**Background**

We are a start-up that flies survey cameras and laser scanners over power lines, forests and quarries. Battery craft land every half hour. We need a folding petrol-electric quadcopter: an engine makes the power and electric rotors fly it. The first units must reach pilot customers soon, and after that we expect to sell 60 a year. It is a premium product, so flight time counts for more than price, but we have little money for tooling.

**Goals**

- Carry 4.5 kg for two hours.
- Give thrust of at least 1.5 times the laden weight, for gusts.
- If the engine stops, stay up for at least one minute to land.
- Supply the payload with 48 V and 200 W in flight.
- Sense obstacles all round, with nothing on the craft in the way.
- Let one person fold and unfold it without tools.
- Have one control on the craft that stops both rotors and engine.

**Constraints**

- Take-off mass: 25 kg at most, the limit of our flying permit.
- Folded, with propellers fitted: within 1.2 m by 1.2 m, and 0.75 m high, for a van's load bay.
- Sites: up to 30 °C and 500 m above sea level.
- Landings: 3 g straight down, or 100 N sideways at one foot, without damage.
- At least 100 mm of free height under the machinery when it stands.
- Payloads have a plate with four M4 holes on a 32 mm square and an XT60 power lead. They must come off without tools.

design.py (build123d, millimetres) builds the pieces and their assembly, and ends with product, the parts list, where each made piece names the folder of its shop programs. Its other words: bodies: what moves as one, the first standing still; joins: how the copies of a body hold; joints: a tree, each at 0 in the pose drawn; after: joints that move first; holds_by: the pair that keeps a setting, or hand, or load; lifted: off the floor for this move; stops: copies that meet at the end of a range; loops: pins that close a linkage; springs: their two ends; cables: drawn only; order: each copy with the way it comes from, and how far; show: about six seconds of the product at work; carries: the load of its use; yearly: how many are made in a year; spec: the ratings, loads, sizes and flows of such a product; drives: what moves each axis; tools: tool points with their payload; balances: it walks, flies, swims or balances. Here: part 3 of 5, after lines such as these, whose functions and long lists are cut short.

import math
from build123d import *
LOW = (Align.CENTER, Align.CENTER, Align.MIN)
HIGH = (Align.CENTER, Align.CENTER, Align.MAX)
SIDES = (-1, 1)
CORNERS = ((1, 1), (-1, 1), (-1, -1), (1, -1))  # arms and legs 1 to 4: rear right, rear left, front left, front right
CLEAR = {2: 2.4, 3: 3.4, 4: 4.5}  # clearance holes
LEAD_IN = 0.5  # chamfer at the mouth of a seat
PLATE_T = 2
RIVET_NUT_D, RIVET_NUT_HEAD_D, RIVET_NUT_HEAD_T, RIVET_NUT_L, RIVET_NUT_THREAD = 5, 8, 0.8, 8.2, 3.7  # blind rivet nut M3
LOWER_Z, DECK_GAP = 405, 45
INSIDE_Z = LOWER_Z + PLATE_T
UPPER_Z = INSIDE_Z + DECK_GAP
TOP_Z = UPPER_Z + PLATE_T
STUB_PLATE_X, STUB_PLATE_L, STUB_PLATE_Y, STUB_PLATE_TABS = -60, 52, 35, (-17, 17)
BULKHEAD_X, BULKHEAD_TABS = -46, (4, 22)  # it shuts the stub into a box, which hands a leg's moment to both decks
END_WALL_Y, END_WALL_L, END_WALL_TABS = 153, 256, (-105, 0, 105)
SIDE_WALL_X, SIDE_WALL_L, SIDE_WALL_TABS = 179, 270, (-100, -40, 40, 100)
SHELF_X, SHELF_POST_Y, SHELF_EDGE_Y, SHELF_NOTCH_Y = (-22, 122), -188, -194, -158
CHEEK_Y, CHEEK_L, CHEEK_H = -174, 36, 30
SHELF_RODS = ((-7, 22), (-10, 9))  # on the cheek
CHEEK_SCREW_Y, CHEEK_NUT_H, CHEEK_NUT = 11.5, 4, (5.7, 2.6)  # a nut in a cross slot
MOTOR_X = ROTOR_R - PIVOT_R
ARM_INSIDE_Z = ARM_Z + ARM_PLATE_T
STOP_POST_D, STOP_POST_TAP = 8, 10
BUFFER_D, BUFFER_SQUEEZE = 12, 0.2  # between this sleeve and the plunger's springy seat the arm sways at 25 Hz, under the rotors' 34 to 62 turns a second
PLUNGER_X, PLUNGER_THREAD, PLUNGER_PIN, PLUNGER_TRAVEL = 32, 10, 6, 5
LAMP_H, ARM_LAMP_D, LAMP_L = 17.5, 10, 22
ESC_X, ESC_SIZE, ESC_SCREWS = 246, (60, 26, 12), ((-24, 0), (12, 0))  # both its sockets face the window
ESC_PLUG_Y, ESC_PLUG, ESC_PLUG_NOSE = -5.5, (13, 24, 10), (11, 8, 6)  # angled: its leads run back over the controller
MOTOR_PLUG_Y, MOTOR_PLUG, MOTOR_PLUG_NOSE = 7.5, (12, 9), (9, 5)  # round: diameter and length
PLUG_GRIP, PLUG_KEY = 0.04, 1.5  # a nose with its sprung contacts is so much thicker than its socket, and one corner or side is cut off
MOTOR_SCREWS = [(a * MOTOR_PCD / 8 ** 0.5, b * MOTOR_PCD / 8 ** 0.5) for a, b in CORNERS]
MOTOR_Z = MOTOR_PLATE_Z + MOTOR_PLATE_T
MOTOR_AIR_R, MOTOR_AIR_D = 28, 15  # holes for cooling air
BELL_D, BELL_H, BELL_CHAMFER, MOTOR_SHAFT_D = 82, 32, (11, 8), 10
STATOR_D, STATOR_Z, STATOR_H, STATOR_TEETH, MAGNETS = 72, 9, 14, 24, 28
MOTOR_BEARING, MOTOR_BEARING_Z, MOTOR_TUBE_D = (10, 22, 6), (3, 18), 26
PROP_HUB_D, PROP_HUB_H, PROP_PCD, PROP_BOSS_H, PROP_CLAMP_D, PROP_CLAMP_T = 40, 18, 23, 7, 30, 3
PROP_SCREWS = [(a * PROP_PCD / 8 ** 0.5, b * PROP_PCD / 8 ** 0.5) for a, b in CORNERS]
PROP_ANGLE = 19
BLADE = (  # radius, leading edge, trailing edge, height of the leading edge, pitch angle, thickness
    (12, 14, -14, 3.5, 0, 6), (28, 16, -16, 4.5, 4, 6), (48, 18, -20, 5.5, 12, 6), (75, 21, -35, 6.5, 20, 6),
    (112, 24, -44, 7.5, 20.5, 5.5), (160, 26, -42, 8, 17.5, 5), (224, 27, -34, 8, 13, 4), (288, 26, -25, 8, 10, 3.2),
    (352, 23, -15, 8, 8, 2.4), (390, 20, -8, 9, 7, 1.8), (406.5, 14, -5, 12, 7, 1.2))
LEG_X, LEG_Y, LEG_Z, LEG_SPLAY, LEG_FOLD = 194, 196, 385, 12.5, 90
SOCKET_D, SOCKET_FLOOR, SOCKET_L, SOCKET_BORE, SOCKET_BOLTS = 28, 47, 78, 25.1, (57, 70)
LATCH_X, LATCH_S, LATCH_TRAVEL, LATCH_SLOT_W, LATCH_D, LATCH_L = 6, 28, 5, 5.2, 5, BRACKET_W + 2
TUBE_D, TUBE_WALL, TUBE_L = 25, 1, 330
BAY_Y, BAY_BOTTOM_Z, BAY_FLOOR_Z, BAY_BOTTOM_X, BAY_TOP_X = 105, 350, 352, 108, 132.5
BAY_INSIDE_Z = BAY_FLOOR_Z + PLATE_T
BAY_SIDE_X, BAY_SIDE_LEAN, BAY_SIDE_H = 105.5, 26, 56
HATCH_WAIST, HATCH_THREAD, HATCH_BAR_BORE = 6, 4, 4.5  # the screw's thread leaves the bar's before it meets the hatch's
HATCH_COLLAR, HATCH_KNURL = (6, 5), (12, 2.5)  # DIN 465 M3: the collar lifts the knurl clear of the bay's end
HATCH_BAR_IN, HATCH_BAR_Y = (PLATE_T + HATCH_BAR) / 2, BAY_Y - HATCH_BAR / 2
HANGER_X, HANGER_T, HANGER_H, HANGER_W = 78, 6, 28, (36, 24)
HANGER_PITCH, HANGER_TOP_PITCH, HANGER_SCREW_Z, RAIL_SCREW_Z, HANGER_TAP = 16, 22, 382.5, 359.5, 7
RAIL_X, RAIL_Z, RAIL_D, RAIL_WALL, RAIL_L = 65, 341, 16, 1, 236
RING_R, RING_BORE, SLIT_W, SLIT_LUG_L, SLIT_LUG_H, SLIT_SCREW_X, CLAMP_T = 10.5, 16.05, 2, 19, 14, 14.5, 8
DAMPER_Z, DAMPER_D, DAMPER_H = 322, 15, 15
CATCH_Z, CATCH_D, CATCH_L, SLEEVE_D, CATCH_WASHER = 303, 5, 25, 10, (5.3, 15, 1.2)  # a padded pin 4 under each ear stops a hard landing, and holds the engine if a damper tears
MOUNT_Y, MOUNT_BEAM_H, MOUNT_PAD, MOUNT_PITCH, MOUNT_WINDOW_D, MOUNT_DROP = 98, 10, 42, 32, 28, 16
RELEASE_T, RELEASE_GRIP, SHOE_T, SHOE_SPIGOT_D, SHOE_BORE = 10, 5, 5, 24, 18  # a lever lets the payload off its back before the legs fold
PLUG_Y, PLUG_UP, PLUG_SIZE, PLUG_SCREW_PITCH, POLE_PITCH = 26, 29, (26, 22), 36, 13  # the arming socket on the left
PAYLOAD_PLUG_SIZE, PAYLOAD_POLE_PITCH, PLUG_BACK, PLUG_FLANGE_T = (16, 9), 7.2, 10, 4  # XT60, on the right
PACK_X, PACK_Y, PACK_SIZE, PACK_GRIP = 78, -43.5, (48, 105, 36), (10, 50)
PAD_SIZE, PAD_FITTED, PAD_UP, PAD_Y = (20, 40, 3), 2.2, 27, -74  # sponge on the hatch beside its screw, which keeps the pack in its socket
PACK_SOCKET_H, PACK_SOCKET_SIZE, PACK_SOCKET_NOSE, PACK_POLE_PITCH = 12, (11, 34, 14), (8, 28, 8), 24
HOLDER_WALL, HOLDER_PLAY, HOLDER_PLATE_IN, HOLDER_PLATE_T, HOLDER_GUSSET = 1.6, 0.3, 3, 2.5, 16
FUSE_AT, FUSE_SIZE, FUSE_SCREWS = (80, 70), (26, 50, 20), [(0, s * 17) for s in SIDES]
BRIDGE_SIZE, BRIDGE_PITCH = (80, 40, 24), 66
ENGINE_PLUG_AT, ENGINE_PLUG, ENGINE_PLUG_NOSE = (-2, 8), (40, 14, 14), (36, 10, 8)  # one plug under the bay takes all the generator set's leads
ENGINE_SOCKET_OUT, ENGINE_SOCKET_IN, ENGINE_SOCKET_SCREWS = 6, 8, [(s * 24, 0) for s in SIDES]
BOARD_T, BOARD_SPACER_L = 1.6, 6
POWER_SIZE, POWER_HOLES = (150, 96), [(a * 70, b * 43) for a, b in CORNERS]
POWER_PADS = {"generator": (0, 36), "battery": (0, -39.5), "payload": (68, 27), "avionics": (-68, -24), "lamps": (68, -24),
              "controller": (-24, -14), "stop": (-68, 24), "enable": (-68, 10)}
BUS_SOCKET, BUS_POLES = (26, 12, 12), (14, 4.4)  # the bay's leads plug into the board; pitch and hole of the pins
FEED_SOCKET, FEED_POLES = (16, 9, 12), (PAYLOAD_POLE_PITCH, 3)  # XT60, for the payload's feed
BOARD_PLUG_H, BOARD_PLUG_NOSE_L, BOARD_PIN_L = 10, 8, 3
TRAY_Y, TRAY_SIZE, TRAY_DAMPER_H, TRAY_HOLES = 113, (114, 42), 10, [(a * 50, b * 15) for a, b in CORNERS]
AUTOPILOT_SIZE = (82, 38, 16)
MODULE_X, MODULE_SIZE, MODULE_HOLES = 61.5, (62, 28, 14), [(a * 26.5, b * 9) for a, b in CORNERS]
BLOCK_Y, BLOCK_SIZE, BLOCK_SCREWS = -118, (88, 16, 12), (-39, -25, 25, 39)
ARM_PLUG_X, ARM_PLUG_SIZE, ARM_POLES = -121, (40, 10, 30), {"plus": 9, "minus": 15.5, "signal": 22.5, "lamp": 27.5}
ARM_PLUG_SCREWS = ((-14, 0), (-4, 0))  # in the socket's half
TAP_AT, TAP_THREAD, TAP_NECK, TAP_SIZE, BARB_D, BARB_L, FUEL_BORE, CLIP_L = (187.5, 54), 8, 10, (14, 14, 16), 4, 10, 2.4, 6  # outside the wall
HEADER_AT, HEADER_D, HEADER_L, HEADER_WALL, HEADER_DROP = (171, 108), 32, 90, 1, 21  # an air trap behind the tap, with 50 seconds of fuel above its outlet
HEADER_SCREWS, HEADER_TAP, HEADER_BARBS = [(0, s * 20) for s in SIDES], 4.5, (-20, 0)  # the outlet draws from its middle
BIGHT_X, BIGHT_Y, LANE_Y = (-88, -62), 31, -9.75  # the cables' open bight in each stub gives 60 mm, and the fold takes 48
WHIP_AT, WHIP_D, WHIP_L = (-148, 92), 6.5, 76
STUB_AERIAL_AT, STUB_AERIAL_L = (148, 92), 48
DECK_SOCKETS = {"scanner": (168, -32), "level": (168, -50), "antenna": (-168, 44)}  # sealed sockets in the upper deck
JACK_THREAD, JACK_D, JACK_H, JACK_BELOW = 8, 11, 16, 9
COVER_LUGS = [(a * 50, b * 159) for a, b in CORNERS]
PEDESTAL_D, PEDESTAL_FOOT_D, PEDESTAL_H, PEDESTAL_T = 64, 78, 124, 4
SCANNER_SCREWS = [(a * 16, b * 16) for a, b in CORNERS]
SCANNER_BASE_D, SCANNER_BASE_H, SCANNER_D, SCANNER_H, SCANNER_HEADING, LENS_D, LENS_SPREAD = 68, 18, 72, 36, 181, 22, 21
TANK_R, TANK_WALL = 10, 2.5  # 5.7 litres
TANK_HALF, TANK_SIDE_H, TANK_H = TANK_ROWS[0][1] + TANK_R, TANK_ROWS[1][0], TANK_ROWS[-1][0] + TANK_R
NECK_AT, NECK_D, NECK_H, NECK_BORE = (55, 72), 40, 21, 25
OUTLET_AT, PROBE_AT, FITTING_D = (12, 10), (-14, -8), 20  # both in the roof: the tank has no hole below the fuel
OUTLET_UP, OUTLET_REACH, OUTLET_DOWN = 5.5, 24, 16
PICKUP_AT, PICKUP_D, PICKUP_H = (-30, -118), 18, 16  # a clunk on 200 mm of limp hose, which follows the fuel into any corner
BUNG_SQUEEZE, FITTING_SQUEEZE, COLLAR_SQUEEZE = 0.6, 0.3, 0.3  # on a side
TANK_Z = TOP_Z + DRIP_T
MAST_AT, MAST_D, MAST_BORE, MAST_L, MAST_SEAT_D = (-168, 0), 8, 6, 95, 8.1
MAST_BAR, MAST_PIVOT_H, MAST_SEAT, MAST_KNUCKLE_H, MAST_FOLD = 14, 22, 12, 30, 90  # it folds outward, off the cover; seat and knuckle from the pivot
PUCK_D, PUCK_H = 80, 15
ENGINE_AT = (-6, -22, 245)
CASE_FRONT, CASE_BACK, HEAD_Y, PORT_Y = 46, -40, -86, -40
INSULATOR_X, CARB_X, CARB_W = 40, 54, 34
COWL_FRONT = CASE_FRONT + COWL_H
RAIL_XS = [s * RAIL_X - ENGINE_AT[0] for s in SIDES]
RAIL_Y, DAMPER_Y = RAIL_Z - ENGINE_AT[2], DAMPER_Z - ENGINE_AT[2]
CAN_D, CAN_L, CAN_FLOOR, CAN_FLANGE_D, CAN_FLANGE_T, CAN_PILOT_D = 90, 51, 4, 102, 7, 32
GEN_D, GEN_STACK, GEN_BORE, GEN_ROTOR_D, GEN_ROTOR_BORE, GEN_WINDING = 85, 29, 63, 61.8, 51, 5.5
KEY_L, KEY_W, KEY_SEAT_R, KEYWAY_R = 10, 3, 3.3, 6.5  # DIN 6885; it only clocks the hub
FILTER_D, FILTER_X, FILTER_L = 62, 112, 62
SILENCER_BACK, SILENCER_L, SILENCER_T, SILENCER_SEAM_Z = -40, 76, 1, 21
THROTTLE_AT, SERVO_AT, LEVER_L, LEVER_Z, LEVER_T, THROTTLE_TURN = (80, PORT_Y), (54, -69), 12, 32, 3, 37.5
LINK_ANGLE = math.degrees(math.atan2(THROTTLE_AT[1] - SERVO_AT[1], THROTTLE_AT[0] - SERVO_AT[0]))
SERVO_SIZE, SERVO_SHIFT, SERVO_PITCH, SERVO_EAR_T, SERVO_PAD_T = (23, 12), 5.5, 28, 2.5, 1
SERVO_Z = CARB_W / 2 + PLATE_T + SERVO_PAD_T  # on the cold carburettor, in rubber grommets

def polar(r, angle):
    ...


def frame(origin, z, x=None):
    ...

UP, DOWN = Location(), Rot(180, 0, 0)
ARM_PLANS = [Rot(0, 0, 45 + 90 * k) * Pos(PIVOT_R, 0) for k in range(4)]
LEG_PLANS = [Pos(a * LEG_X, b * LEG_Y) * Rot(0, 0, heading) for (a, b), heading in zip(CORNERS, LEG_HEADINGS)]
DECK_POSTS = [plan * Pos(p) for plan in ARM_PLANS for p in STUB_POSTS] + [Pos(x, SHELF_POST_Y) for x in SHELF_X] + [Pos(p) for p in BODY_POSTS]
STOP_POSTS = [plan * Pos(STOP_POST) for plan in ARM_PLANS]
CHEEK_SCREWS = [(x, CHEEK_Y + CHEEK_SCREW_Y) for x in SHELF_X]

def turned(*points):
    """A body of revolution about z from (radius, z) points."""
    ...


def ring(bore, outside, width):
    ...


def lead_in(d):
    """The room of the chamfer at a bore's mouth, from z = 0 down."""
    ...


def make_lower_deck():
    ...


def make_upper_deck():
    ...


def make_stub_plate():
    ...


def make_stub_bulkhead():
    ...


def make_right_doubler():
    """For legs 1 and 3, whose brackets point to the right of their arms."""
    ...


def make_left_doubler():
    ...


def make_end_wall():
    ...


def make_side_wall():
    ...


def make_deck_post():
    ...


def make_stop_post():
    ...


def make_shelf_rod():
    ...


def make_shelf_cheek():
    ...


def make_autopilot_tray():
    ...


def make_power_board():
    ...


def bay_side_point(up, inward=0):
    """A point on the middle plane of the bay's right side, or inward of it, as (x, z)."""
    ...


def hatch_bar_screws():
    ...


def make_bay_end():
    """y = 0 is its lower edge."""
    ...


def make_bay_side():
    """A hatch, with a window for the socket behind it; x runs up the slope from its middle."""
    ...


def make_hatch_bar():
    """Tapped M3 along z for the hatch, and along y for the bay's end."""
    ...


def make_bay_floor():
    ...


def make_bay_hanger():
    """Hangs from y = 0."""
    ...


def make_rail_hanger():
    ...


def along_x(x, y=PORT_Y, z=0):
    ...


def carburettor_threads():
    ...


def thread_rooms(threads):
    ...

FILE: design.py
def silencer_outline(inset):
    with BuildSketch() as sketch:
        with BuildLine():
            Polyline((-65, 12), (-47, 12), (-47, -24), (-44, -26), (-44, -75), (-58, -75))
            ThreePointArc((-58, -75), (-70, -25), (-65, 12))
        make_face()
        if inset:
            offset(amount=-inset)
    return sketch.sketch


def make_silencer():
    with BuildPart() as silencer:
        extrude(Pos(0, 0, SILENCER_BACK) * silencer_outline(0), amount=SILENCER_L)
        with BuildSketch(Plane.XY.offset(SILENCER_SEAM_Z)):  # the seam of its two shells
            add(silencer_outline(-SILENCER_T))
            split(bisect_by=Plane.YZ.offset(-48), keep=Keep.BOTTOM)
        extrude(amount=1.5 * SILENCER_T)
        extrude(Pos(0, 0, SILENCER_BACK + SILENCER_T) * silencer_outline(SILENCER_T), amount=SILENCER_L - 2 * SILENCER_T, mode=Mode.SUBTRACT)
        with Locations((-58, -8, 35)):
            Cylinder(8, 6, align=LOW)
            Cylinder(5.5, 6, align=LOW, mode=Mode.SUBTRACT)  # outlet
        with Locations(along_x(-46)):
            Cylinder(7, 2, align=LOW, mode=Mode.SUBTRACT)
        with Locations(*[along_x(-64, -48, z) for z in (6, -26)]):
            Cylinder(6.5, 20, align=LOW)
        with Locations(*[along_x(-66.5, -48, z) for z in (6, -26)]):
            Cylinder(6.5, 3, align=LOW)
            Cylinder(5, 12, mode=Mode.SUBTRACT)  # wells for its bolts
    return silencer.part


def make_carburettor():
    with BuildPart() as carb:
        with Locations(along_x(CARB_X)):
            Box(CARB_W, CARB_W, FILTER_X - 12 - CARB_X, align=LOW)
        with Locations((68, PORT_Y + 17, 0)):
            Box(26, 6, 30, align=(Align.CENTER, Align.MIN, Align.CENTER))  # diaphragm cover
        with Locations(along_x(FILTER_X - 12)):
            add(turned((0, 0), (27, 0), (29, 2), (29, 6), (FILTER_D / 2, 7), (FILTER_D / 2, 12), (0, 12)))
        with Locations((68, PORT_Y + 8, -17)):
            add(Pos(0, 0, -BARB_L) * ring(FUEL_BORE, BARB_D, BARB_L))  # fuel inlet
        with Locations(along_x(CARB_X)):
            Cylinder(7, FILTER_X - CARB_X, align=LOW, mode=Mode.SUBTRACT)
        add(thread_rooms(carburettor_threads()), mode=Mode.SUBTRACT)
        with Locations((*THROTTLE_AT, -12)):
            Cylinder(2.53, 30, align=LOW, mode=Mode.SUBTRACT)
    return carb.part


def make_air_filter():
    with BuildPart() as foam:
        Cylinder(FILTER_D / 2, FILTER_L, align=LOW)
        fillet(foam.edges().group_by(Axis.Z)[-1], 4)
        Cylinder(FILTER_D / 2 - 10, FILTER_L - 10, align=LOW, mode=Mode.SUBTRACT)
    return foam.part


def lever():
    """The servo's horn and the throttle's lever: toward +x, tapped M2."""
    with BuildPart() as body:
        with BuildSketch(Plane.XY.offset(LEVER_Z)):
            SlotCenterPoint((LEVER_L / 2, 0), (0, 0), 7)
            with Locations((LEVER_L, 0)):
                Circle(2 / 2, mode=Mode.SUBTRACT)
        extrude(amount=LEVER_T)
    return body.part


def make_throttle():
    with BuildPart() as throttle:
        add(lever())
        with Locations((0, 0, -12)):
            Cylinder(2.5, LEVER_Z + 12, align=LOW)
        Cylinder(6.6, 1, rotation=(90, 0, 0))  # butterfly
    return throttle.part


def make_ignition():
    with BuildPart() as module:
        with Locations((-34, 28, 0)):
            Box(24, 34, 58, align=(Align.CENTER, Align.MIN, Align.CENTER))
        fillet(module.edges().filter_by(Axis.Y), 3)
    return module.part


def make_generator_stack():
    with BuildPart() as stack:
        with BuildSketch():
            Circle(GEN_D / 2)
            Circle(GEN_BORE / 2, mode=Mode.SUBTRACT)
            with PolarLocations(GEN_BORE / 2 + 4.5, 18):
                Rectangle(6, 6.4, mode=Mode.SUBTRACT)
        extrude(amount=GEN_STACK)
    return stack.part


def make_generator_winding():
    with BuildPart() as winding:
        with PolarLocations(GEN_BORE / 2 + 4.5, 18):
            Box(6, 6.4, GEN_STACK, align=LOW)
        with Locations((0, 0, -GEN_WINDING), (0, 0, GEN_STACK)):
            add(ring(GEN_BORE + 1, GEN_D - 5.5, GEN_WINDING))
        with Locations((0, 3 - GEN_D / 2, -GEN_WINDING)):
            Box(8, 4, 9, align=(Align.CENTER, Align.MIN, Align.CENTER))  # where its three leads leave
    return winding.part


def make_generator_rotor():
    with BuildPart() as rotor:
        add(ring(GEN_ROTOR_BORE, GEN_ROTOR_D, GEN_STACK))
        with PolarLocations(GEN_ROTOR_D / 2, 20):
            Box(4, 1, GEN_STACK, align=LOW, mode=Mode.SUBTRACT)  # gaps between the magnets
    return rotor.part


def make_key():
    with BuildPart() as key:
        with BuildSketch():
            SlotOverall(KEY_L, KEY_W)
        extrude(amount=KEY_W)
    return key.part


def make_servo_case():
    """z = 0 is the underside of its ears."""
    with BuildPart() as case:
        with Locations((SERVO_SHIFT, 0, -16)):
            Box(*SERVO_SIZE, 23, align=LOW)
        with Locations((SERVO_SHIFT, 0)):
            Box(SERVO_PITCH + 6, SERVO_SIZE[1], SERVO_EAR_T, align=LOW)
            with Locations(*[(s * SERVO_PITCH / 2, 0) for s in SIDES]):
                Hole(3.4 / 2)
        Cylinder(5.5, 11, align=LOW)
        with Locations((0, 0, 11)):
            Cylinder(2.43, 5, align=HIGH, mode=Mode.SUBTRACT)
    return case.part


def make_servo_grommet():
    """With its eyelet; z = 0 is the ear's underside."""
    low, high = -SERVO_PAD_T, SERVO_EAR_T + SERVO_PAD_T
    return turned((1.1, low), (2.3, low), (2.3, 0), (1.7, 0), (1.7, SERVO_EAR_T), (2.3, SERVO_EAR_T), (2.3, high), (1.1, high))


def make_servo_horn():
    with BuildPart() as horn:
        add(lever())
        with Locations((0, 0, LEVER_Z)):
            Cylinder(2.4, LEVER_Z - SERVO_Z - 6, align=HIGH)
    return horn.part

# ---------------------------------------------------------------- bought: motors and propellers

def make_motor_base():
    tube, seat = MOTOR_TUBE_D / 2, MOTOR_BEARING[1] / 2
    low, high = MOTOR_BEARING_Z[0] + MOTOR_BEARING[2], MOTOR_BEARING_Z[1]
    top = high + MOTOR_BEARING[2]
    with BuildPart() as base:
        add(turned((seat, 0), (38, 0), (38, 3), (20, 3), (20, STATOR_Z), (tube, STATOR_Z), (tube, top), (seat, top), (seat, high), (seat - 1.5, high), (seat - 1.5, low), (seat, low)))
        with PolarLocations(MOTOR_AIR_R, 8):
            Hole(6)
        with Locations(*MOTOR_SCREWS):
            Cylinder(4 / 2, 8, align=LOW, mode=Mode.SUBTRACT)
    return base.part


def make_motor_stator():
    with BuildPart() as stator:
        with BuildSketch(Plane.XY.offset(STATOR_Z)):
            Circle(22)
            with PolarLocations(27.5, STATOR_TEETH):
                Rectangle(13, 3)
            with PolarLocations(STATOR_D / 2 - 1.2, STATOR_TEETH):
                Rectangle(2, 7.4)
            Circle(MOTOR_TUBE_D / 2, mode=Mode.SUBTRACT)
        extrude(amount=STATOR_H)
    return stator.part


def make_motor_winding():
    with BuildPart() as winding:
        with Locations((0, 0, STATOR_Z + STATOR_H / 2)):
            with PolarLocations(28.5, STATOR_TEETH):
                Box(10, 5.8, STATOR_H + 4)
                Box(10, 3, STATOR_H, mode=Mode.SUBTRACT)
        with Locations((0, 0, STATOR_Z - 3)):
            add(ring(46, 50, 2))  # the wires from coil to coil
    return winding.part


def make_motor_bell():
    """With its magnets and its shaft, which centres hub and propeller."""
    r, shaft, (across, drop) = BELL_D / 2, MOTOR_SHAFT_D / 2 - 0.01, BELL_CHAMFER
    low, high, tip = MOTOR_BEARING_Z[0], MOTOR_BEARING_Z[1] + MOTOR_BEARING[2], BELL_H + PROP_HUB_H + PROP_BOSS_H + PROP_CLAMP_T
    with BuildPart() as bell:
        add(turned((0, 1), (6.5, 1), (6.5, low), (shaft, low), (shaft, high), (6.5, high), (6.5, high + 1), (15, high + 1), (18, BELL_H - 3), (r - across, BELL_H - 3), (r - 2, BELL_H - drop - 1.5),
                   (r - 2, 3.5), (r, 3.5), (r, BELL_H - drop), (r - across, BELL_H), (shaft, BELL_H), (shaft, tip - 0.5), (shaft - 0.5, tip), (0, tip)))
        with Locations((0, 0, STATOR_Z)):
            with PolarLocations(STATOR_D / 2 + 2, MAGNETS):
                Box(3, 6.5, STATOR_H, align=LOW)
        with Locations((0, 0, BELL_H)):
            with PolarLocations(25.5, 10):
                Hole(4.5, 4)
            with Locations(*PROP_SCREWS):
                Cylinder(3 / 2, 7, align=HIGH, mode=Mode.SUBTRACT)
    return bell.part


def blade_section(radius, leading, trailing, height, pitch, thickness):
    c, s = polar(1, pitch)
    chord, camber = (leading - trailing) / c, 0.04 * min(pitch / 7, 1)
    shape = ((1, 0.08), (0.75, 0.28), (0.5, 0.44), (0.25, 0.5), (0.08, 0.34))
    outline = [*shape, (0, 0), *[(u, -h) for u, h in shape[::-1]]]
    flat = [(u * chord, h * thickness + camber * chord * 4 * u * (1 - u)) for u, h in outline]
    points = [(radius, leading - a * c - b * s, height - a * s + b * c) for a, b in flat]
    return Face(Wire([Edge.make_spline([Vector(p) for p in points], parameters=list(range(len(points)))), Edge.make_line(points[-1], points[0])]))


def make_propeller():
    """Turns anticlockwise, seen from above."""
    with BuildPart() as blade:
        loft([blade_section(*row) for row in BLADE])
    with BuildPart() as prop:
        Cylinder(PROP_HUB_D / 2, PROP_BOSS_H, align=LOW)
        with PolarLocations(0, 2):
            add(blade.part)
        Hole(MOTOR_SHAFT_D / 2)
        with Locations(*PROP_SCREWS):
            Hole(3.2 / 2)
    return prop.part


def make_mirrored_propeller():
    """Turns clockwise."""
    # one diagonal pair is mirrored: four of one hand could not hold a heading
    with BuildPart() as prop:
        add(mirror(make_propeller(), Plane.XZ, mode=Mode.PRIVATE))
    return prop.part


# ---------------------------------------------------------------- bought: electrics and fittings

def case(size, r=2):
    with BuildPart() as body:
        Box(*size, align=LOW)
        fillet(body.edges().filter_by(Axis.Z), r)
    return body.part


def tapped_case(size, holes, r=2):
    with BuildPart() as body:
        add(case(size, r))
        with Locations(*holes):
            Cylinder(3 / 2, 6, align=LOW, mode=Mode.SUBTRACT)
    return body.part


def make_bridge():
    with BuildPart() as bridge:
        add(case((*BRIDGE_SIZE[:2], 5)))
        add(case((BRIDGE_PITCH - 12, *BRIDGE_SIZE[1:])))
        with Locations(*[(s * BRIDGE_PITCH / 2, 0) for s in SIDES]):
            Hole(CLEAR[4] / 2)
    return bridge.part


def make_battery_pack():
    """As it lies on the right: its contacts face -x, its sloping handle the hatch."""
    w, length, h = PACK_SIZE
    slope = [(x - PACK_X, z - BAY_INSIDE_Z) for x, z in (bay_side_point(up, PLATE_T / 2 + PAD_FITTED) for up in (PAD_UP - 13, PAD_UP + 11))]
    with BuildPart() as pack:
        add(case(PACK_SIZE))
        with BuildSketch(Plane.XZ):
            Polygon(*slope, (w / 2, slope[1][1]), (w / 2, slope[0][1]), align=None)
        extrude(amount=length / 2 - 2, both=True)
        with Locations((w / 2, 0)):
            Box(*PACK_GRIP, h, align=(Align.MIN, Align.CENTER, Align.MIN), mode=Mode.SUBTRACT)
        with Locations((-w / 2, 0, PACK_SOCKET_H + PACK_SOCKET_SIZE[2] / 2)):
            Box(*[size + 0.6 for size in PACK_SOCKET_NOSE], align=(Align.MIN, Align.CENTER, Align.CENTER), mode=Mode.SUBTRACT)
    return pack.part


def make_pack_socket():
    """Its nose points to +x, its terminals are on top."""
    with BuildPart() as socket:
        Box(*PACK_SOCKET_SIZE, align=(Align.MAX, Align.CENTER, Align.CENTER))
        Box(*PACK_SOCKET_NOSE, align=(Align.MIN, Align.CENTER, Align.CENTER))
        chamfer(socket.edges().group_by(Axis.X)[-1], 1)
    return socket.part


def panel_socket(nose, proud):
    """Its flange lies behind the holder's plate, whose back is z = 0."""
    with BuildPart() as plug:
        with Locations((0, 0, -PLUG_BACK)):
            add(case((*nose, PLUG_BACK + proud), 2.5))
        with Locations((0, 0, -PLUG_FLANGE_T)):
            add(case((PLUG_SCREW_PITCH + 7, nose[1] + 2, PLUG_FLANGE_T)))
        with Locations((0, 0, proud)):
            with GridLocations(0, nose[1] / 2, 1, round(nose[1] / 11)):
                Box(nose[0] - 5, 5, 3, align=HIGH, mode=Mode.SUBTRACT)
        with Locations(*[(s * PLUG_SCREW_PITCH / 2, 0) for s in SIDES]):
            Hole(3 / 2)
    return plug.part


def keyed_nose(size, grip=0):
    """A plug's nose from z = 0 down, or without grip the room for it."""
    w, depth, length = size
    with BuildPart() as nose:
        Box(w + grip, depth + grip, length, align=HIGH)
        chamfer(nose.edges().filter_by(Axis.Z).sort_by_distance((w, depth, 0))[0], PLUG_KEY)
        if grip:
            chamfer(nose.edges().group_by(Axis.Z)[0], LEAD_IN)
    return nose.part


def round_nose(grip=0):
    """The same of a motor's plug."""
    d, length = MOTOR_PLUG_NOSE
    with BuildPart() as nose:
        Cylinder((d + grip) / 2, length, align=HIGH)
        if grip:
            chamfer(nose.edges().group_by(Axis.Z)[0], LEAD_IN)
        with Locations((0, (d + grip - PLUG_KEY) / 2)):
            Box(d, d, length, align=(Align.CENTER, Align.MIN, Align.MAX), mode=Mode.SUBTRACT)
    return nose.part


def esc_socket(y):
    """The mouth of a socket in the speed controller; z points out of it, y up."""
    return frame((ESC_SIZE[0] / 2, y, ESC_SIZE[2] / 2), (1, 0, 0), (0, 1, 0))


def make_speed_controller():
    with BuildPart() as esc:
        add(tapped_case(ESC_SIZE, ESC_SCREWS, 0.5))
        with Locations(esc_socket(ESC_PLUG_Y)):
            add(keyed_nose(ESC_PLUG_NOSE), mode=Mode.SUBTRACT)
        with Locations(esc_socket(MOTOR_PLUG_Y)):
            add(round_nose(), mode=Mode.SUBTRACT)
    return esc.part


def make_controller_plug():
    """Its crimped contacts click in once the leads are drawn through the arm, and push out again."""
    with BuildPart() as plug:
        with Locations((0, -ESC_SIZE[2] / 2)):
            Box(*ESC_PLUG, align=(Align.CENTER, Align.MIN, Align.MIN))
        add(keyed_nose(ESC_PLUG_NOSE, PLUG_GRIP))
    return plug.part


def make_motor_plug():
    with BuildPart() as plug:
        Cylinder(MOTOR_PLUG[0] / 2, MOTOR_PLUG[1], align=LOW)
        add(round_nose(PLUG_GRIP))
    return plug.part


def board_nose(size):
    return size[0] - 3, size[1] - 3, BOARD_PLUG_NOSE_L


def board_socket(size, poles):
    """Stands on z = 0, with two pins below."""
    pitch, hole = poles
    with BuildPart() as socket:
        add(case(size, 1))
        with GridLocations(pitch, 0, 2, 1):
            Cylinder(hole / 2 - 0.1, BOARD_PIN_L, align=HIGH)
        with Locations((0, 0, size[2])):
            add(keyed_nose(board_nose(size)), mode=Mode.SUBTRACT)
    return socket.part


def board_plug(size):
    """Angled: its leads leave along y. z = 0 is the socket's top."""
    with BuildPart() as plug:
        add(case((*size[:2], BOARD_PLUG_H), 1))
        add(keyed_nose(board_nose(size), PLUG_GRIP))
    return plug.part


def make_engine_socket():
    """Its flange lies inside the bay; z = 0 is its mouth, and z points out of it."""
    inside = ENGINE_SOCKET_OUT + PLATE_T
    with BuildPart() as socket:
        with Locations(DOWN):
            add(case((*ENGINE_PLUG[:2], inside + ENGINE_SOCKET_IN)))
            with Locations((0, 0, inside)):
                add(case((2 * ENGINE_SOCKET_SCREWS[1][0] + 8, ENGINE_PLUG[1] + 2, PLUG_FLANGE_T)))
        add(keyed_nose(ENGINE_PLUG_NOSE), mode=Mode.SUBTRACT)
        with Locations(*ENGINE_SOCKET_SCREWS):
            Hole(3 / 2)
    return socket.part


def make_engine_plug():
    with BuildPart() as plug:
        add(case(ENGINE_PLUG))
        add(keyed_nose(ENGINE_PLUG_NOSE, PLUG_GRIP))
    return plug.part


def make_payload_release():
    """A lever on its side clamps the shoe's spigot, and a sprung pin backs it up; their strokes are left out."""
    with BuildPart() as body:
        add(case((MOUNT_PAD, MOUNT_PAD, RELEASE_T), 5))
        with BuildSketch(Plane.XY.offset(2)):
            SlotCenterPoint((MOUNT_PAD / 2 + 2, 2), (MOUNT_PAD / 2 + 4, 16), 4)
            with Locations((MOUNT_PAD / 2, -11)):
                Circle(4)
        extrude(amount=RELEASE_T - 4)
        Hole(SHOE_SPIGOT_D / 2)
        with Locations((0, 0, RELEASE_T)):
            add(lead_in(SHOE_SPIGOT_D), mode=Mode.SUBTRACT)
            with GridLocations(MOUNT_PITCH, MOUNT_PITCH, 2, 2):
                CounterBoreHole(CLEAR[4] / 2, 4, RELEASE_T - RELEASE_GRIP)
    return body.part


def make_payload_shoe():
    """It stays on the payload, which four M4 on a square hold."""
    with BuildPart() as shoe:
        Cylinder(SHOE_SPIGOT_D / 2 - 0.02, RELEASE_T - 1, align=HIGH)
        chamfer(shoe.edges().group_by(Axis.Z)[0], LEAD_IN)
        add(case((MOUNT_PAD, MOUNT_PAD, SHOE_T), 5))
        Hole(SHOE_BORE / 2)
        with GridLocations(MOUNT_PITCH, MOUNT_PITCH, 2, 2):
            Hole(4 / 2)
    return shoe.part


def make_deck_socket():
    """With its angled plug, whose lead leaves toward +x; z = 0 is the deck's top."""
    r = JACK_D / 2
    with BuildPart() as socket:
        add(turned((0, -JACK_BELOW), (JACK_THREAD / 2, -JACK_BELOW), (JACK_THREAD / 2, 0), (r, 0), (r, 2), (r - 1, 2), (r - 1, 3), (r, 3), (r, 8), (r - 1, 8),
                   (r - 1, JACK_H - 1), (r - 2, JACK_H), (0, JACK_H)))
        with Locations(frame((0, 0, JACK_H - 4), (1, 0, 0))):
            Cylinder(2.5, r + 2, align=LOW)
    return socket.part


def make_stop_button():
    """A mushroom that stays down until it is turned."""
    return turned((0, 0), (6, 0), (6, 7), (12, 7), (12, 10), (9, 13), (0, 14))


def lamp(d, lens):
    """A panel lamp or button: bezel on z = 0, threaded barrel behind."""
    return turned((0, -LAMP_L), (d / 2, -LAMP_L), (d / 2, 0), (d / 2 + 1.5, 0), (d / 2 + 1.5, 1.2), (d / 2 + 0.8, 2), (lens / 2, 2), (lens / 2, 0), (0, 0))


def lens(d):
    with BuildPart() as body:
        Cylinder(d / 2, 3.5, align=LOW)
        fillet(body.edges().group_by(Axis.Z)[-1], 1.4)
    return body.part


def make_plunger_body():
    with BuildPart() as body:
        add(turned((PLUNGER_PIN / 2, -7), (PLUNGER_THREAD / 2, -7), (PLUNGER_THREAD / 2, 0), (8.5, 0), (8.5, 10), (PLUNGER_PIN / 2, 10)))
    return body.part


def make_plunger_knob():
    pin = PLUNGER_PIN / 2 - 0.02
    with BuildPart() as knob:
        add(turned((0, -7 - PLUNGER_TRAVEL), (pin - 0.5, -7 - PLUNGER_TRAVEL), (pin, -6.5 - PLUNGER_TRAVEL), (pin, 10), (9, 10), (12, 12), (12, 15), (10, 16.5), (0, 16.5)))
    return knob.part


def make_scanner_base():
    with BuildPart() as base:
        r = SCANNER_BASE_D / 2
        add(turned((0, 0), (r - 3, 0), (r - 2, 6), (r, 8), (r, SCANNER_BASE_H - 5), (SCANNER_D / 2, SCANNER_BASE_H - 3), (SCANNER_D / 2, SCANNER_BASE_H), (10.05, SCANNER_BASE_H), (10.05, 8), (0, 8)))
        with Locations(*SCANNER_SCREWS):
            Cylinder(3 / 2, 8, align=LOW, mode=Mode.SUBTRACT)
    return base.part


def scanner_lenses():
    return [Rot(0, 0, s * LENS_SPREAD) * frame((SCANNER_D / 2 - 4, 0, SCANNER_H / 2 + 2), (1, 0, 0)) for s in SIDES]


def make_scanner_head():
    """z = 0 is the base's top; it looks along +x."""
    r = SCANNER_D / 2
    with BuildPart() as head:
        add(turned((0, -10), (10, -10), (10, 0.5), (r, 0.5), (r, 5), (r - 0.6, 5.5), (r, 6), (r, SCANNER_H - 2), (r - 2, SCANNER_H), (0, SCANNER_H)))
        with Locations(*scanner_lenses()):
            Cylinder(LENS_D / 2, 5, align=LOW, mode=Mode.SUBTRACT)
        with Locations((0, 0, 3)):
            with PolarLocations(r, 3, 60):
                Cylinder(2, 2, rotation=(0, 90, 0), mode=Mode.SUBTRACT)  # wells of the cap's screws
    return head.part


def make_puck():
    with BuildPart() as puck:
        Cylinder(PUCK_D / 2, PUCK_H, align=LOW)
        fillet(puck.edges().group_by(Axis.Z)[-1], 9)
        fillet(puck.edges().group_by(Axis.Z)[0], 4)
        with Locations((0, 0, -10)):
            add(ring(MAST_SEAT_D, MAST_D + 6, 10))
    return puck.part


def whip(length):
    """On an SMA bulkhead socket; hangs from z = 0."""
    r = WHIP_D / 2
    return turned((0, -length), (r - 1, -length), (r, 1 - length), (r, -8), (4.5, -8), (4.5, 0), (r - 0.08, 0), (r - 0.08, 8), (0, 8))


def make_filler_cap():
    """A vented bung, whose rubber swells under the mouth when its knob is turned; z = 0 is the neck's top."""
    bung, knob = NECK_BORE / 2, NECK_D / 2 - 1
    with BuildPart() as cap:
        add(turned((0.6, -12), (bung - 1.5, -12), (bung + 1.3, -TANK_WALL - 2), (bung + BUNG_SQUEEZE, -TANK_WALL - 0.3), (bung + BUNG_SQUEEZE, 0), (knob, 0), (knob, 6),
                   (knob - 2, 8), (0.6, 8)))
        with PolarLocations(knob + 1, 12):
            Cylinder(2.5, 8, align=LOW, mode=Mode.SUBTRACT)
    return cap.part


def roof_bush(stem, top):
    """A rubber bush in the tank's roof, which is z = 0, round a stem of this radius."""
    r = FITTING_D / 2 + FITTING_SQUEEZE
    return turned((0, -TANK_WALL - 2), (r - 0.8, -TANK_WALL - 2), (r + 0.5, -TANK_WALL), (r, -TANK_WALL), (r, 0), (r + 3, 0), (r + 3, 2), (stem, 2), (stem, top), (0, top))


def make_tank_outlet():
    """An elbow: one barb points to +x, the other down into the tank."""
    with BuildPart() as outlet:
        add(roof_bush(4, OUTLET_UP + 3))
        Cylinder(BARB_D / 2, OUTLET_DOWN, align=HIGH)
        with Locations(frame((0, 0, OUTLET_UP), (1, 0, 0))):
            Cylinder(BARB_D / 2, OUTLET_REACH, align=LOW)
            Cylinder(FUEL_BORE / 2, OUTLET_REACH, align=LOW, mode=Mode.SUBTRACT)
        with Locations((0, 0, OUTLET_UP + 1.5)):
            Cylinder(1.4, 2 * OUTLET_DOWN, align=HIGH, mode=Mode.SUBTRACT)
    return outlet.part


def make_level_probe():
    """It sounds the fuel near the tank's middle, where a lean changes the level least, and has no rod for the clunk's hose to catch on."""
    return roof_bush(9, 8)


def make_pickup():
    """A weighted felt filter; while any of it is wet, it draws no air."""
    r, barb = PICKUP_D / 2, BARB_D / 2
    return turned((0, 0), (r - 1, 0), (r, 1), (r, PICKUP_H - 1), (r - 1, PICKUP_H), (barb, PICKUP_H), (barb, PICKUP_H + BARB_L), (FUEL_BORE / 2, PICKUP_H + BARB_L), (FUEL_BORE / 2, 3), (0, 3))


def make_header_tank():
    """Hangs from z = 0 by two bosses, with both barbs below; the air that it traps is let out at the screw in its end."""
    axis = frame((0, 0, -HEADER_DROP), (0, 1, 0))
    with BuildPart() as tank:
        with Locations(axis):
            Cylinder(HEADER_D / 2, HEADER_L)
        fillet(tank.edges().filter_by(GeomType.CIRCLE), 3)
        with Locations(*HEADER_SCREWS):
            Cylinder(4, HEADER_DROP, align=HIGH)
        with Locations(frame((0, HEADER_L / 2, 9 - HEADER_DROP), (0, 1, 0))):
            Cylinder(3, 3, align=LOW)
        with Locations(*[(0, y, -HEADER_DROP) for y in HEADER_BARBS]):
            Cylinder(BARB_D / 2, HEADER_D / 2 + BARB_L, align=HIGH)
        with Locations(axis):
            add(Pos(0, 0, HEADER_WALL - HEADER_L / 2) * header_room(), mode=Mode.SUBTRACT)
        with Locations((0, HEADER_BARBS[1], -HEADER_DROP)):
            Cylinder(BARB_D / 2, HEADER_D / 2, align=HIGH)
        with Locations(*[(0, y, -HEADER_DROP) for y in HEADER_BARBS]):
            Cylinder(FUEL_BORE / 2, HEADER_D, align=HIGH, mode=Mode.SUBTRACT)
        with Locations(*HEADER_SCREWS):
            Cylinder(3 / 2, HEADER_TAP, align=HIGH, mode=Mode.SUBTRACT)
    return tank.part


def header_room():
    r, length = HEADER_D / 2 - HEADER_WALL, HEADER_L - 2 * HEADER_WALL
    return turned((0, 0), (r - 2, 0), (r, 2), (r, length - 2), (r - 2, length), (0, length))


def make_fuel_tap():
    """Hangs from z = 0, with a barb at each end."""
    with BuildPart() as tap:
        Box(*TAP_SIZE, align=HIGH)
        fillet(tap.edges().filter_by(Axis.Z), 2)
        Cylinder(TAP_THREAD / 2, TAP_NECK, align=LOW)
        Cylinder(BARB_D / 2, TAP_NECK + BARB_L, align=LOW)
        Cylinder(BARB_D / 2, TAP_SIZE[2] + BARB_L, align=HIGH)
        Hole(FUEL_BORE / 2)
        with Locations(frame((-5, 0, -TAP_SIZE[2] / 2), (1, 0, 0))):
            Cylinder(3.02, TAP_SIZE[0], align=LOW, mode=Mode.SUBTRACT)
    return tap.part


def make_tap_lever():
    """The tap's plug lies along x; the lever hangs down when it is open."""
    with BuildPart() as plug:
        with Locations(frame((-5, 0, 0), (1, 0, 0))):
            Cylinder(3, TAP_SIZE[0] - 1, align=LOW)
        with BuildSketch(Plane.YZ.offset(TAP_SIZE[0] / 2 + 1)):
            SlotCenterPoint((0, -6), (0, 0), 7)
        extrude(amount=3)
        Hole(FUEL_BORE / 2)
    return plug.part


def grommet(hole, bore):
    """For a 2 mm panel from z = 0 up."""
    r, flange = hole / 2, hole / 2 + 2.5
    return turned((bore / 2, -2), (flange, -2), (flange, 0), (r, 0), (r, PLATE_T), (flange, PLATE_T), (flange, PLATE_T + 2), (bore / 2, PLATE_T + 2))


def cable_bush(hole, bore, length, flange=None):
    """Its flange lies on z = 0, its shank below, with room for glue."""
    r, flange = hole / 2 - 0.05, flange or hole + 2
    return turned((bore / 2, -length), (r - 0.3, -length), (r, 0.5 - length), (r, 0), (flange / 2, 0), (flange / 2, 0.6), (flange / 2 - 0.6, 1.2), (bore / 2, 1.2))


def make_rail_plug():
    """Its ribs are 0.4 oversize when free, and drawn as the tube has bent them."""
    r, cap = RAIL_D / 2 - RAIL_WALL + 0.03, RAIL_D / 2
    ribs = [p for z in (-7.5, -5, -2.5) for p in ((r - 1, z - 0.5), (r, z), (r, z + 0.6), (r - 1, z + 0.6))]
    return turned((0, -8), *ribs, (r - 1, 0), (cap, 0), (cap, 0.6), (cap - 0.6, 1.2), (0, 1.2))


def spring_pin(d, length):
    """ISO 8752, as its hole has closed it."""
    r = d / 2
    with BuildPart() as pin:
        add(turned((0.6 * r, 0), (r - 0.3, 0), (r, 0.9), (r, length - 0.9), (r - 0.3, length), (0.6 * r, length)))
        Box(r, 0.4, length, align=(Align.MIN, Align.CENTER, Align.MIN), mode=Mode.SUBTRACT)
    return pin.part


def bobbin(d, height, tapped_top):
    """A rubber mount with an M4 stud below z = 0, and a stud or a tapped hole on top."""
    with BuildPart() as body:
        add(turned((0, -10), (2, -10), (2, 0), (d / 2, 0), (d / 2, 1.5), (d / 2 - 0.7, height / 2), (d / 2, height - 1.5), (d / 2, height), (0, height)))
        with Locations((0, 0, height)):
            if tapped_top:
                Cylinder(2, 4.5, align=HIGH, mode=Mode.SUBTRACT)
            else:
                Cylinder(2, 10, align=LOW)
    return body.part


def flanged_bush(shaft, d, length, flange_d, flange_t):
    r, bore = d / 2, shaft / 2 + 0.01
    return turned((bore, flange_t - length), (r - 0.3, flange_t - length), (r, flange_t - length + 0.8), (r, 0), (flange_d / 2, 0), (flange_d / 2, flange_t), (bore, flange_t))


def make_rivet_nut():
    """Its head lies on z = 0; the collar that it forms under the sheet is left out."""
    r, neck = RIVET_NUT_D / 2, RIVET_NUT_THREAD - RIVET_NUT_L
    return turned((1.5, -RIVET_NUT_L), (r - 0.4, -RIVET_NUT_L), (r, 0.4 - RIVET_NUT_L), (r, 0), (RIVET_NUT_HEAD_D / 2, 0), (RIVET_NUT_HEAD_D / 2, RIVET_NUT_HEAD_T),
                  (1.85, RIVET_NUT_HEAD_T), (1.85, neck), (1.5, neck))


def make_captive_screw():
    (collar, collar_h), (knurl, knurl_h), tip = HATCH_COLLAR, HATCH_KNURL, -HATCH_WAIST - HATCH_THREAD
    with BuildPart() as body:
        add(turned((0, tip), (1.2, tip), (1.5, tip + 0.3), (1.5, -HATCH_WAIST), (1.1, -HATCH_WAIST), (1.1, 0), (collar / 2, 0), (collar / 2, collar_h),
                   (knurl / 2, collar_h), (knurl / 2, collar_h + knurl_h), (0, collar_h + knurl_h)))
        with Locations((0, 0, collar_h + knurl_h)):
            with PolarLocations(knurl / 2, 24):
                Box(0.6, 0.6, knurl_h, rotation=(0, 0, 45), align=HIGH, mode=Mode.SUBTRACT)
            Box(0.8, knurl, 1.2, rotation=(0, 0, 7.5), align=HIGH, mode=Mode.SUBTRACT)
    return body.part


def make_wing_screw():
    """DIN 316 M4 x 16."""
    with BuildPart() as body:
        add(turned((0, -16), (1.6, -16), (2, -15.6), (2, 0), (4, 0), (3.5, 4.6), (0, 4.6)))
        with BuildSketch(Plane.XZ):
            for s in SIDES:
                SlotCenterPoint((s * 5, 5.5), (s * 6.7, 7.2), 6.6)
        extrude(amount=1.15, both=True)
    return body.part


def make_tapping_screw():
    """2.9 x 9.5, pan head."""
    return turned((0, -9.5), (0.3, -9.5), (1.45, -7.2), (1.45, 0), (2.75, 0), (2.75, 1.4), (1.8, 2.4), (0, 2.4))


def screw(standard, d, length):
    """z = 0 is the face that bears on the work; the shank points to -z."""
    r, key = d / 2, d / 2 if standard == "ISO4026" else {2: 1.5, 3: 2, 4: 2.5}[d]
    head = {"ISO4762": ((r, 0), (0.75 * d + 0.5, 0), (0.75 * d + 0.5, 0.9 * d), (0.75 * d + 0.25, d), (0, d)),
            "ISO7380": ((r, 0), (0.95 * d, 0), (0.95 * d, 0.1 * d), (0.75 * d, 0.38 * d), (0.42 * d, 0.55 * d), (0, 0.55 * d)),
            "ISO10642": ((r, -0.62 * d), (1.12 * d, 0), (0, 0)),
            "ISO4026": ((r, 0), (0, 0))}[standard]
    with BuildPart() as body:
        add(turned((0, -length), (0.8 * r, -length), (r, 0.2 * r - length), *head))
        with BuildSketch(Plane.XY.offset(head[-1][1])):
            RegularPolygon(key / 2, 6, major_radius=False)
        extrude(amount=-0.35 * d, mode=Mode.SUBTRACT)
    return body.part


def shoulder_screw(d, length, thread, thread_l, head, head_h):
    """ISO 7379; z = 0 is the shoulder's end."""
    r = d / 2 - 0.015
    with BuildPart() as body:
        add(turned((0, -thread_l), (thread / 2 - 0.5, -thread_l), (thread / 2, 0.5 - thread_l), (thread / 2, 0), (r - 0.2, 0), (r, 0.2), (r, length), (head / 2, length), (head / 2, length + head_h), (0, length + head_h)))
        with BuildSketch(Plane.XY.offset(length + head_h)):
            RegularPolygon(d / 4, 6, major_radius=False)
        extrude(amount=-3, mode=Mode.SUBTRACT)
    return body.part


def nut(d, flats, height, collar=0.0):
    """With a collar it has a nylon insert."""
    with BuildPart() as body:
        with BuildSketch():
            RegularPolygon(flats / 2, 6, major_radius=False)
        extrude(amount=height)
        Cylinder(0.46 * flats, height + collar, align=LOW)
        Hole(d / 2)
    return body.part


# ---------------------------------------------------------------- places

ARMS = ARM_PLANS
MOTORS = [arm * Pos(MOTOR_X, 0, MOTOR_Z) for arm in ARMS]
ROTORS = [motor * Rot(0, 0, PROP_ANGLE) for motor in MOTORS]
BRACKETS = [plan * Pos(0, 0, LEG_Z) for plan in LEG_PLANS]
LEGS = [bracket * Rot(0, -LEG_SPLAY, 0) for bracket in BRACKETS]
TUBES = [leg * Pos(0, 0, -SOCKET_FLOOR - TUBE_L) * Rot(0, 0, 0 if a > 0 else 180) for leg, (a, b) in zip(LEGS, CORNERS)]
ENGINE = frame(ENGINE_AT, (0, -1, 0), (1, 0, 0))
CAN = ENGINE * Pos(0, 0, CASE_BACK) * DOWN
FORWARD = frame((0, 0, 0), (0, -1, 0), (1, 0, 0))  # a plate that stands on its x axis and faces -y
ACROSS = frame((0, 0, 0), (1, 0, 0), (0, 1, 0))  # one that faces +x
ENDS = [Location(), Rot(0, 0, 180)]  # front, back
WALLS = [end * Pos(0, PLATE_T / 2 - END_WALL_Y, INSIDE_Z) * FORWARD for end in ENDS]
MODULES = [wall * Pos(s * MODULE_X, DECK_GAP / 2) * DOWN for wall in WALLS for s in SIDES]
BAY_ENDS = [end * Pos(0, -BAY_Y, 0) * FORWARD for end in ENDS]
HANGERS = [end * Pos(s * HANGER_X, 0, PLATE_T) for end in BAY_ENDS for s in SIDES]
FLIPS = {1: Location(), -1: Rot(0, 180, 0)}
RAIL_HANGERS = [end * Pos(s * RAIL_X, RAIL_Z, PLATE_T + HANGER_T / 2) * FLIPS[s] * Pos(0, 0, -HANGER_T / 2) for end in BAY_ENDS for s in SIDES]
BAY_SIDES = [frame((s * bay_side_point(BAY_SIDE_H / 2)[0], 0, bay_side_point(BAY_SIDE_H / 2)[1]), (-polar(1, BAY_SIDE_LEAN)[0], 0, s * polar(1, BAY_SIDE_LEAN)[1]),
                   (s * polar(1, BAY_SIDE_LEAN)[1], 0, polar(1, BAY_SIDE_LEAN)[0])) for s in SIDES]
HATCHES = [side * turn for side, turn in zip(BAY_SIDES, (UP, DOWN))]  # z points outward
PLUGS = [side * Pos(PLUG_UP - BAY_SIDE_H / 2, PLUG_Y) * turn * Pos(0, 0, -HOLDER_PLATE_IN - HOLDER_PLATE_T) for side, turn in zip(BAY_SIDES, (UP, DOWN))]
PADS = [side * Pos(PAD_UP - BAY_SIDE_H / 2, PAD_Y) * turn * Pos(0, 0, PLATE_T / 2) for side, turn in zip(BAY_SIDES, (DOWN, UP))]
HATCH_BARS = [Pos(0, s * HATCH_BAR_Y) * hatch * Pos(0, 0, -HATCH_BAR_IN) for s in SIDES for hatch in HATCHES]
PACKS = [Pos(s * PACK_X, PACK_Y, BAY_INSIDE_Z) * Rot(0, 0, 90 - 90 * s) for s in SIDES]
PACK_SOCKETS = [pack * Pos(-PACK_SIZE[0] / 2, 0, PACK_SOCKET_H + PACK_SOCKET_SIZE[2] / 2) for pack in PACKS]
FUSE = Pos(*FUSE_AT, BAY_INSIDE_Z)
OUTLET, PROBE, TAP, HEADER = Pos(*OUTLET_AT, TANK_Z + TANK_H), Pos(*PROBE_AT, TANK_Z + TANK_H), Pos(*TAP_AT, LOWER_Z), Pos(*HEADER_AT, LOWER_Z)
PICKUP = frame((*PICKUP_AT, TANK_Z + TANK_WALL + PICKUP_D / 2), (1, 0, 0))
BARBS = [PICKUP * Pos(0, 0, PICKUP_H + BARB_L), OUTLET * Pos(0, 0, -OUTLET_DOWN) * DOWN, OUTLET * frame((OUTLET_REACH, 0, OUTLET_UP), (1, 0, 0)), TAP * Pos(0, 0, TAP_NECK + BARB_L),
         TAP * Pos(0, 0, -TAP_SIZE[2] - BARB_L) * DOWN, *[HEADER * Pos(0, y, -HEADER_DROP - HEADER_D / 2 - BARB_L) * DOWN for y in HEADER_BARBS],
         ENGINE * Pos(68, PORT_Y + 8, -CARB_W / 2 - BARB_L) * DOWN]  # their tips, as the fuel passes them; z points outward
JACKS = {name: Pos(*at, TOP_Z) * Rot(0, 0, heading) for (name, at), heading in zip(DECK_SOCKETS.items(), (143, 127, -90))}
MAST_PIVOT = Pos(*MAST_AT, TOP_Z + MAST_PIVOT_H)
LATCHES = [leg * Pos(LATCH_X, 0, -LATCH_S) for leg in LEGS]
KNOBS = [latch * frame((0, s * LATCH_L / 2, 0), (0, s, 0)) for latch in LATCHES for s in SIDES]
DAMPERS = [ENGINE * Pos(x, DAMPER_Y, z) * turn * Pos(0, 0, -DAMPER_H) for z, turn in ((COWL_FRONT, UP), (CASE_BACK - CAN_L, DOWN)) for x in RAIL_XS]
CLAMPS = [ENGINE * Pos(x, RAIL_Y, z) * FLIPS[s] * Pos(0, 0, -CLAMP_T / 2)
          for z in (COWL_FRONT - DAMPER_H - CLAMP_T / 2, CASE_BACK - CAN_L + DAMPER_H + CLAMP_T / 2) for s, x in zip(SIDES, RAIL_XS)]
CATCHES = [Pos(0, 0, CATCH_Z - DAMPER_Z) * damper for damper in DAMPERS]
MOUNT = Pos(0, MOUNT_Y, RAIL_Z) * FORWARD
MOUNT_RINGS = [MOUNT * Pos(s * RAIL_X, 0, CLAMP_T / 2) * FLIPS[s] * Pos(0, 0, -CLAMP_T / 2) for s in SIDES]
RELEASE = MOUNT * Pos(0, -MOUNT_DROP) * DOWN  # z points aft
LEVERS = [ENGINE * Pos(p) * Rot(0, 0, LINK_ANGLE + 90) for p in (SERVO_AT, THROTTLE_AT)]
SCANNER_Z = TOP_Z + PEDESTAL_H
SCANNER_HEAD = Pos(0, 0, SCANNER_Z + SCANNER_BASE_H) * Rot(0, 0, SCANNER_HEADING)
POWER_Z = INSIDE_Z + BOARD_SPACER_L

CONTROLLER_Z = BAY_INSIDE_Z + BOARD_SPACER_L
TRAY_Z = INSIDE_Z + TRAY_DAMPER_H
BUS_SOCKETS = [Pos(*POWER_PADS[name], POWER_Z + BOARD_T) * Rot(0, 0, heading) for name, heading in (("generator", 0), ("battery", 180))]  # y points the way of the leads
FEED_SOCKETS = [Pos(*POWER_PADS["payload"], POWER_Z + BOARD_T) * Rot(0, 0, -90)]
ENGINE_SOCKET = Pos(*ENGINE_PLUG_AT, BAY_FLOOR_Z - ENGINE_SOCKET_OUT) * DOWN
ESCS = [arm * Pos(ESC_X, 0, ARM_INSIDE_Z) for arm in ARMS]


def each(frames, *places):
    """Every place in every frame, frame by frame."""
    return [f * (p if isinstance(p, Location) else Pos(p)) for f in frames for p in places]


def put(piece, places):
    return [place * piece for place in places]


if __name__ == "__main__":
    m3x5, m3x6, m3x8 = (screw("ISO7380", 3, length) for length in (5, 6, 8))
    m3_nut, m4_nut = nut(3, 5.5, 2.4, 1.6), nut(4, 7, 3.2, 1.8)
    module = tapped_case(MODULE_SIZE, MODULE_HOLES)
    assembly = Compound(children=[
        Pos(0, 0, LOWER_Z) * make_lower_deck(),  # Lower deck-1
        Pos(0, 0, UPPER_Z) * make_upper_deck(),  # Upper deck-1
        *put(make_deck_post(), each(DECK_POSTS, (0, 0, INSIDE_Z))),  # Deck post
        *put(m3x8, each(DECK_POSTS, Pos(0, 0, LOWER_Z) * DOWN)),  # Lower deck screw
        *put(m3x8, each(DECK_POSTS, (0, 0, TOP_Z))),  # Upper deck screw
        *put(make_stop_post(), each(STOP_POSTS, (0, 0, INSIDE_Z))),  # Stop post
        *put(ring(STOP_POST_D, BUFFER_D, DECK_GAP), each(STOP_POSTS, (0, 0, INSIDE_Z))),  # Stop buffer
        *put(screw("ISO7380", 4, 10), [place * p for p in (Pos(0, 0, LOWER_Z) * DOWN, Pos(0, 0, TOP_Z)) for place in STOP_POSTS]),  # Stop post screw
        *put(make_rivet_nut(), [Pos(*p, TOP_Z) for p in COVER_LUGS]),  # Rivet nut
        *put(make_stub_plate(), each(ARMS, *[Pos(STUB_PLATE_X, s * STUB_PLATE_Y + PLATE_T / 2, INSIDE_Z) * FORWARD for s in SIDES])),  # Stub plate
        *put(make_stub_bulkhead(), each(ARMS, Pos(BULKHEAD_X - PLATE_T / 2, 0, INSIDE_Z) * ACROSS)),  # Stub bulkhead
        *put(make_right_doubler(), each(ARMS[0::2], (0, 0, INSIDE_Z))),  # Right doubler
        *put(make_left_doubler(), each(ARMS[1::2], (0, 0, INSIDE_Z))),  # Left doubler
        *put(make_end_wall(), WALLS),  # End wall
        *put(make_side_wall(), [Pos(s * SIDE_WALL_X - PLATE_T / 2, 0, INSIDE_Z) * ACROSS for s in SIDES]),  # Side wall
        *put(make_shelf_cheek(), [Pos(x - PLATE_T / 2, CHEEK_Y, TOP_Z) * ACROSS for x in SHELF_X]),  # Shelf cheek
        *put(make_shelf_rod(), [Pos(SHELF_X[0] + PLATE_T / 2, CHEEK_Y + y, TOP_Z + z) * ACROSS for y, z in SHELF_RODS]),  # Shelf rod
        *put(m3x6, [frame((x + s * PLATE_T / 2, CHEEK_Y + y, TOP_Z + z), (s, 0, 0)) for s, x in zip(SIDES, SHELF_X) for y, z in SHELF_RODS]),  # Shelf screw
        *put(screw("ISO7380", 3, 10), [Pos(*p, UPPER_Z) * DOWN for p in CHEEK_SCREWS]),  # Cheek screw
        *put(nut(3, 5.5, 2.4), [Pos(*p, TOP_Z + CHEEK_NUT_H) for p in CHEEK_SCREWS]),  # Cheek nut

        Pos(0, 0, POWER_Z) * make_power_board(),  # Power board-1
        *put(nut(3, 5.5, BOARD_SPACER_L), [Pos(x, y, INSIDE_Z) for x, y in POWER_HOLES]),  # Power board spacer
        *put(screw("ISO7380", 3, 16), [Pos(x, y, LOWER_Z) * DOWN for x, y in POWER_HOLES]),  # Power board screw
        *put(m3_nut, [Pos(x, y, POWER_Z + BOARD_T) for x, y in POWER_HOLES]),  # Power board nut
        *put(board_socket(BUS_SOCKET, BUS_POLES), BUS_SOCKETS),  # Bus socket
        *put(board_plug(BUS_SOCKET), each(BUS_SOCKETS, (0, 0, BUS_SOCKET[2]))),  # Bus plug
        *put(board_socket(FEED_SOCKET, FEED_POLES), FEED_SOCKETS),  # Feed socket
        *put(board_plug(FEED_SOCKET), each(FEED_SOCKETS, (0, 0, FEED_SOCKET[2]))),  # Feed plug
        *put(bobbin(10, TRAY_DAMPER_H, False), [Pos(x, TRAY_Y + y, INSIDE_Z) for x, y in TRAY_HOLES]),  # Tray damper
        Pos(0, TRAY_Y, TRAY_Z) * make_autopilot_tray(),  # Autopilot tray-1
        *put(m4_nut, [Pos(x, TRAY_Y + y, z) * turn for z, turn in ((LOWER_Z, DOWN), (TRAY_Z + PLATE_T, UP)) for x, y in TRAY_HOLES]),  # Tray nut
        Pos(0, TRAY_Y, TRAY_Z + PLATE_T) * case(AUTOPILOT_SIZE, 4),  # Autopilot-1
        MODULES[0] * module,  # Avionics converter-1
        MODULES[1] * module,  # Lamp converter-1
        MODULES[2] * module,  # Receiver-1
        MODULES[3] * module,  # Radio-1
        *put(m3x6, each(MODULES, *[Pos(x, y, -PLATE_T) * DOWN for x, y in MODULE_HOLES])),  # Module screw
        Pos(0, BLOCK_Y, INSIDE_Z) * tapped_case(BLOCK_SIZE, [(x, 0) for x in BLOCK_SCREWS]),  # Lamp block-1
        *put(screw("ISO4762", 3, 6), [Pos(x, BLOCK_Y, LOWER_Z) * DOWN for x in BLOCK_SCREWS]),  # Block screw
        *put(tapped_case(ARM_PLUG_SIZE, ARM_PLUG_SCREWS), each(ARMS, (ARM_PLUG_X, LANE_Y, INSIDE_Z))),  # Arm plug
        *put(m3x6, each(ARMS, *[Pos(ARM_PLUG_X + x, LANE_Y + y, LOWER_Z) * DOWN for x, y in ARM_PLUG_SCREWS])),  # Arm plug screw
        TAP * make_fuel_tap(),  # Fuel tap-1
        TAP * Pos(0, 0, -TAP_SIZE[2] / 2) * make_tap_lever(),  # Tap lever-1
        TAP * Pos(0, 0, PLATE_T) * Rot(0, 0, 90) * nut(TAP_THREAD, 13, 4),  # Tap nut-1
        HEADER * make_header_tank(),  # Header tank-1
        *put(m3x6, each([HEADER], *[(x, y, PLATE_T) for x, y in HEADER_SCREWS])),  # Header screw
        Pos(*WHIP_AT, LOWER_Z) * whip(WHIP_L),  # Whip antenna-1
        Pos(*STUB_AERIAL_AT, LOWER_Z) * whip(STUB_AERIAL_L),  # Receiver antenna-1
        *put(nut(WHIP_D - 0.15, 8, 2), [Pos(*p, INSIDE_Z) for p in (WHIP_AT, STUB_AERIAL_AT)]),  # Whip nut
        *put(make_deck_socket(), JACKS.values()),  # Deck socket
        *put(nut(JACK_THREAD, 11, 2), [Pos(*p, UPPER_Z) * DOWN for p in DECK_SOCKETS.values()]),  # Socket nut

        *put(make_bay_end(), each(BAY_ENDS, (0, BAY_BOTTOM_Z))),  # Bay end
        *put(make_bay_side(), each(BAY_SIDES, (0, 0, -PLATE_T / 2))),  # Bay side
        *put(make_hatch_bar(), HATCH_BARS),  # Hatch bar
        *put(m3x8, each(BAY_ENDS, *[(x, z, PLATE_T) for x, z in hatch_bar_screws()])),  # Hatch bar screw
        *put(make_captive_screw(), each(HATCHES, *[(0, s * HATCH_BAR_Y, PLATE_T / 2) for s in SIDES])),  # Hatch screw
        *put(case(PAD_SIZE), PADS),  # Pack pad
        Pos(0, 0, BAY_FLOOR_Z) * make_bay_floor(),  # Bay floor-1
        *put(make_bay_hanger(), each(HANGERS, (0, LOWER_Z))),  # Bay hanger
        *put(make_rail_hanger(), RAIL_HANGERS),  # Rail hanger
        *put(screw("ISO7380", 3, 14), each(HANGERS, *[(s * HANGER_PITCH / 2, z, HANGER_T) for z in (HANGER_SCREW_Z, RAIL_SCREW_Z) for s in SIDES])),  # Hanger screw
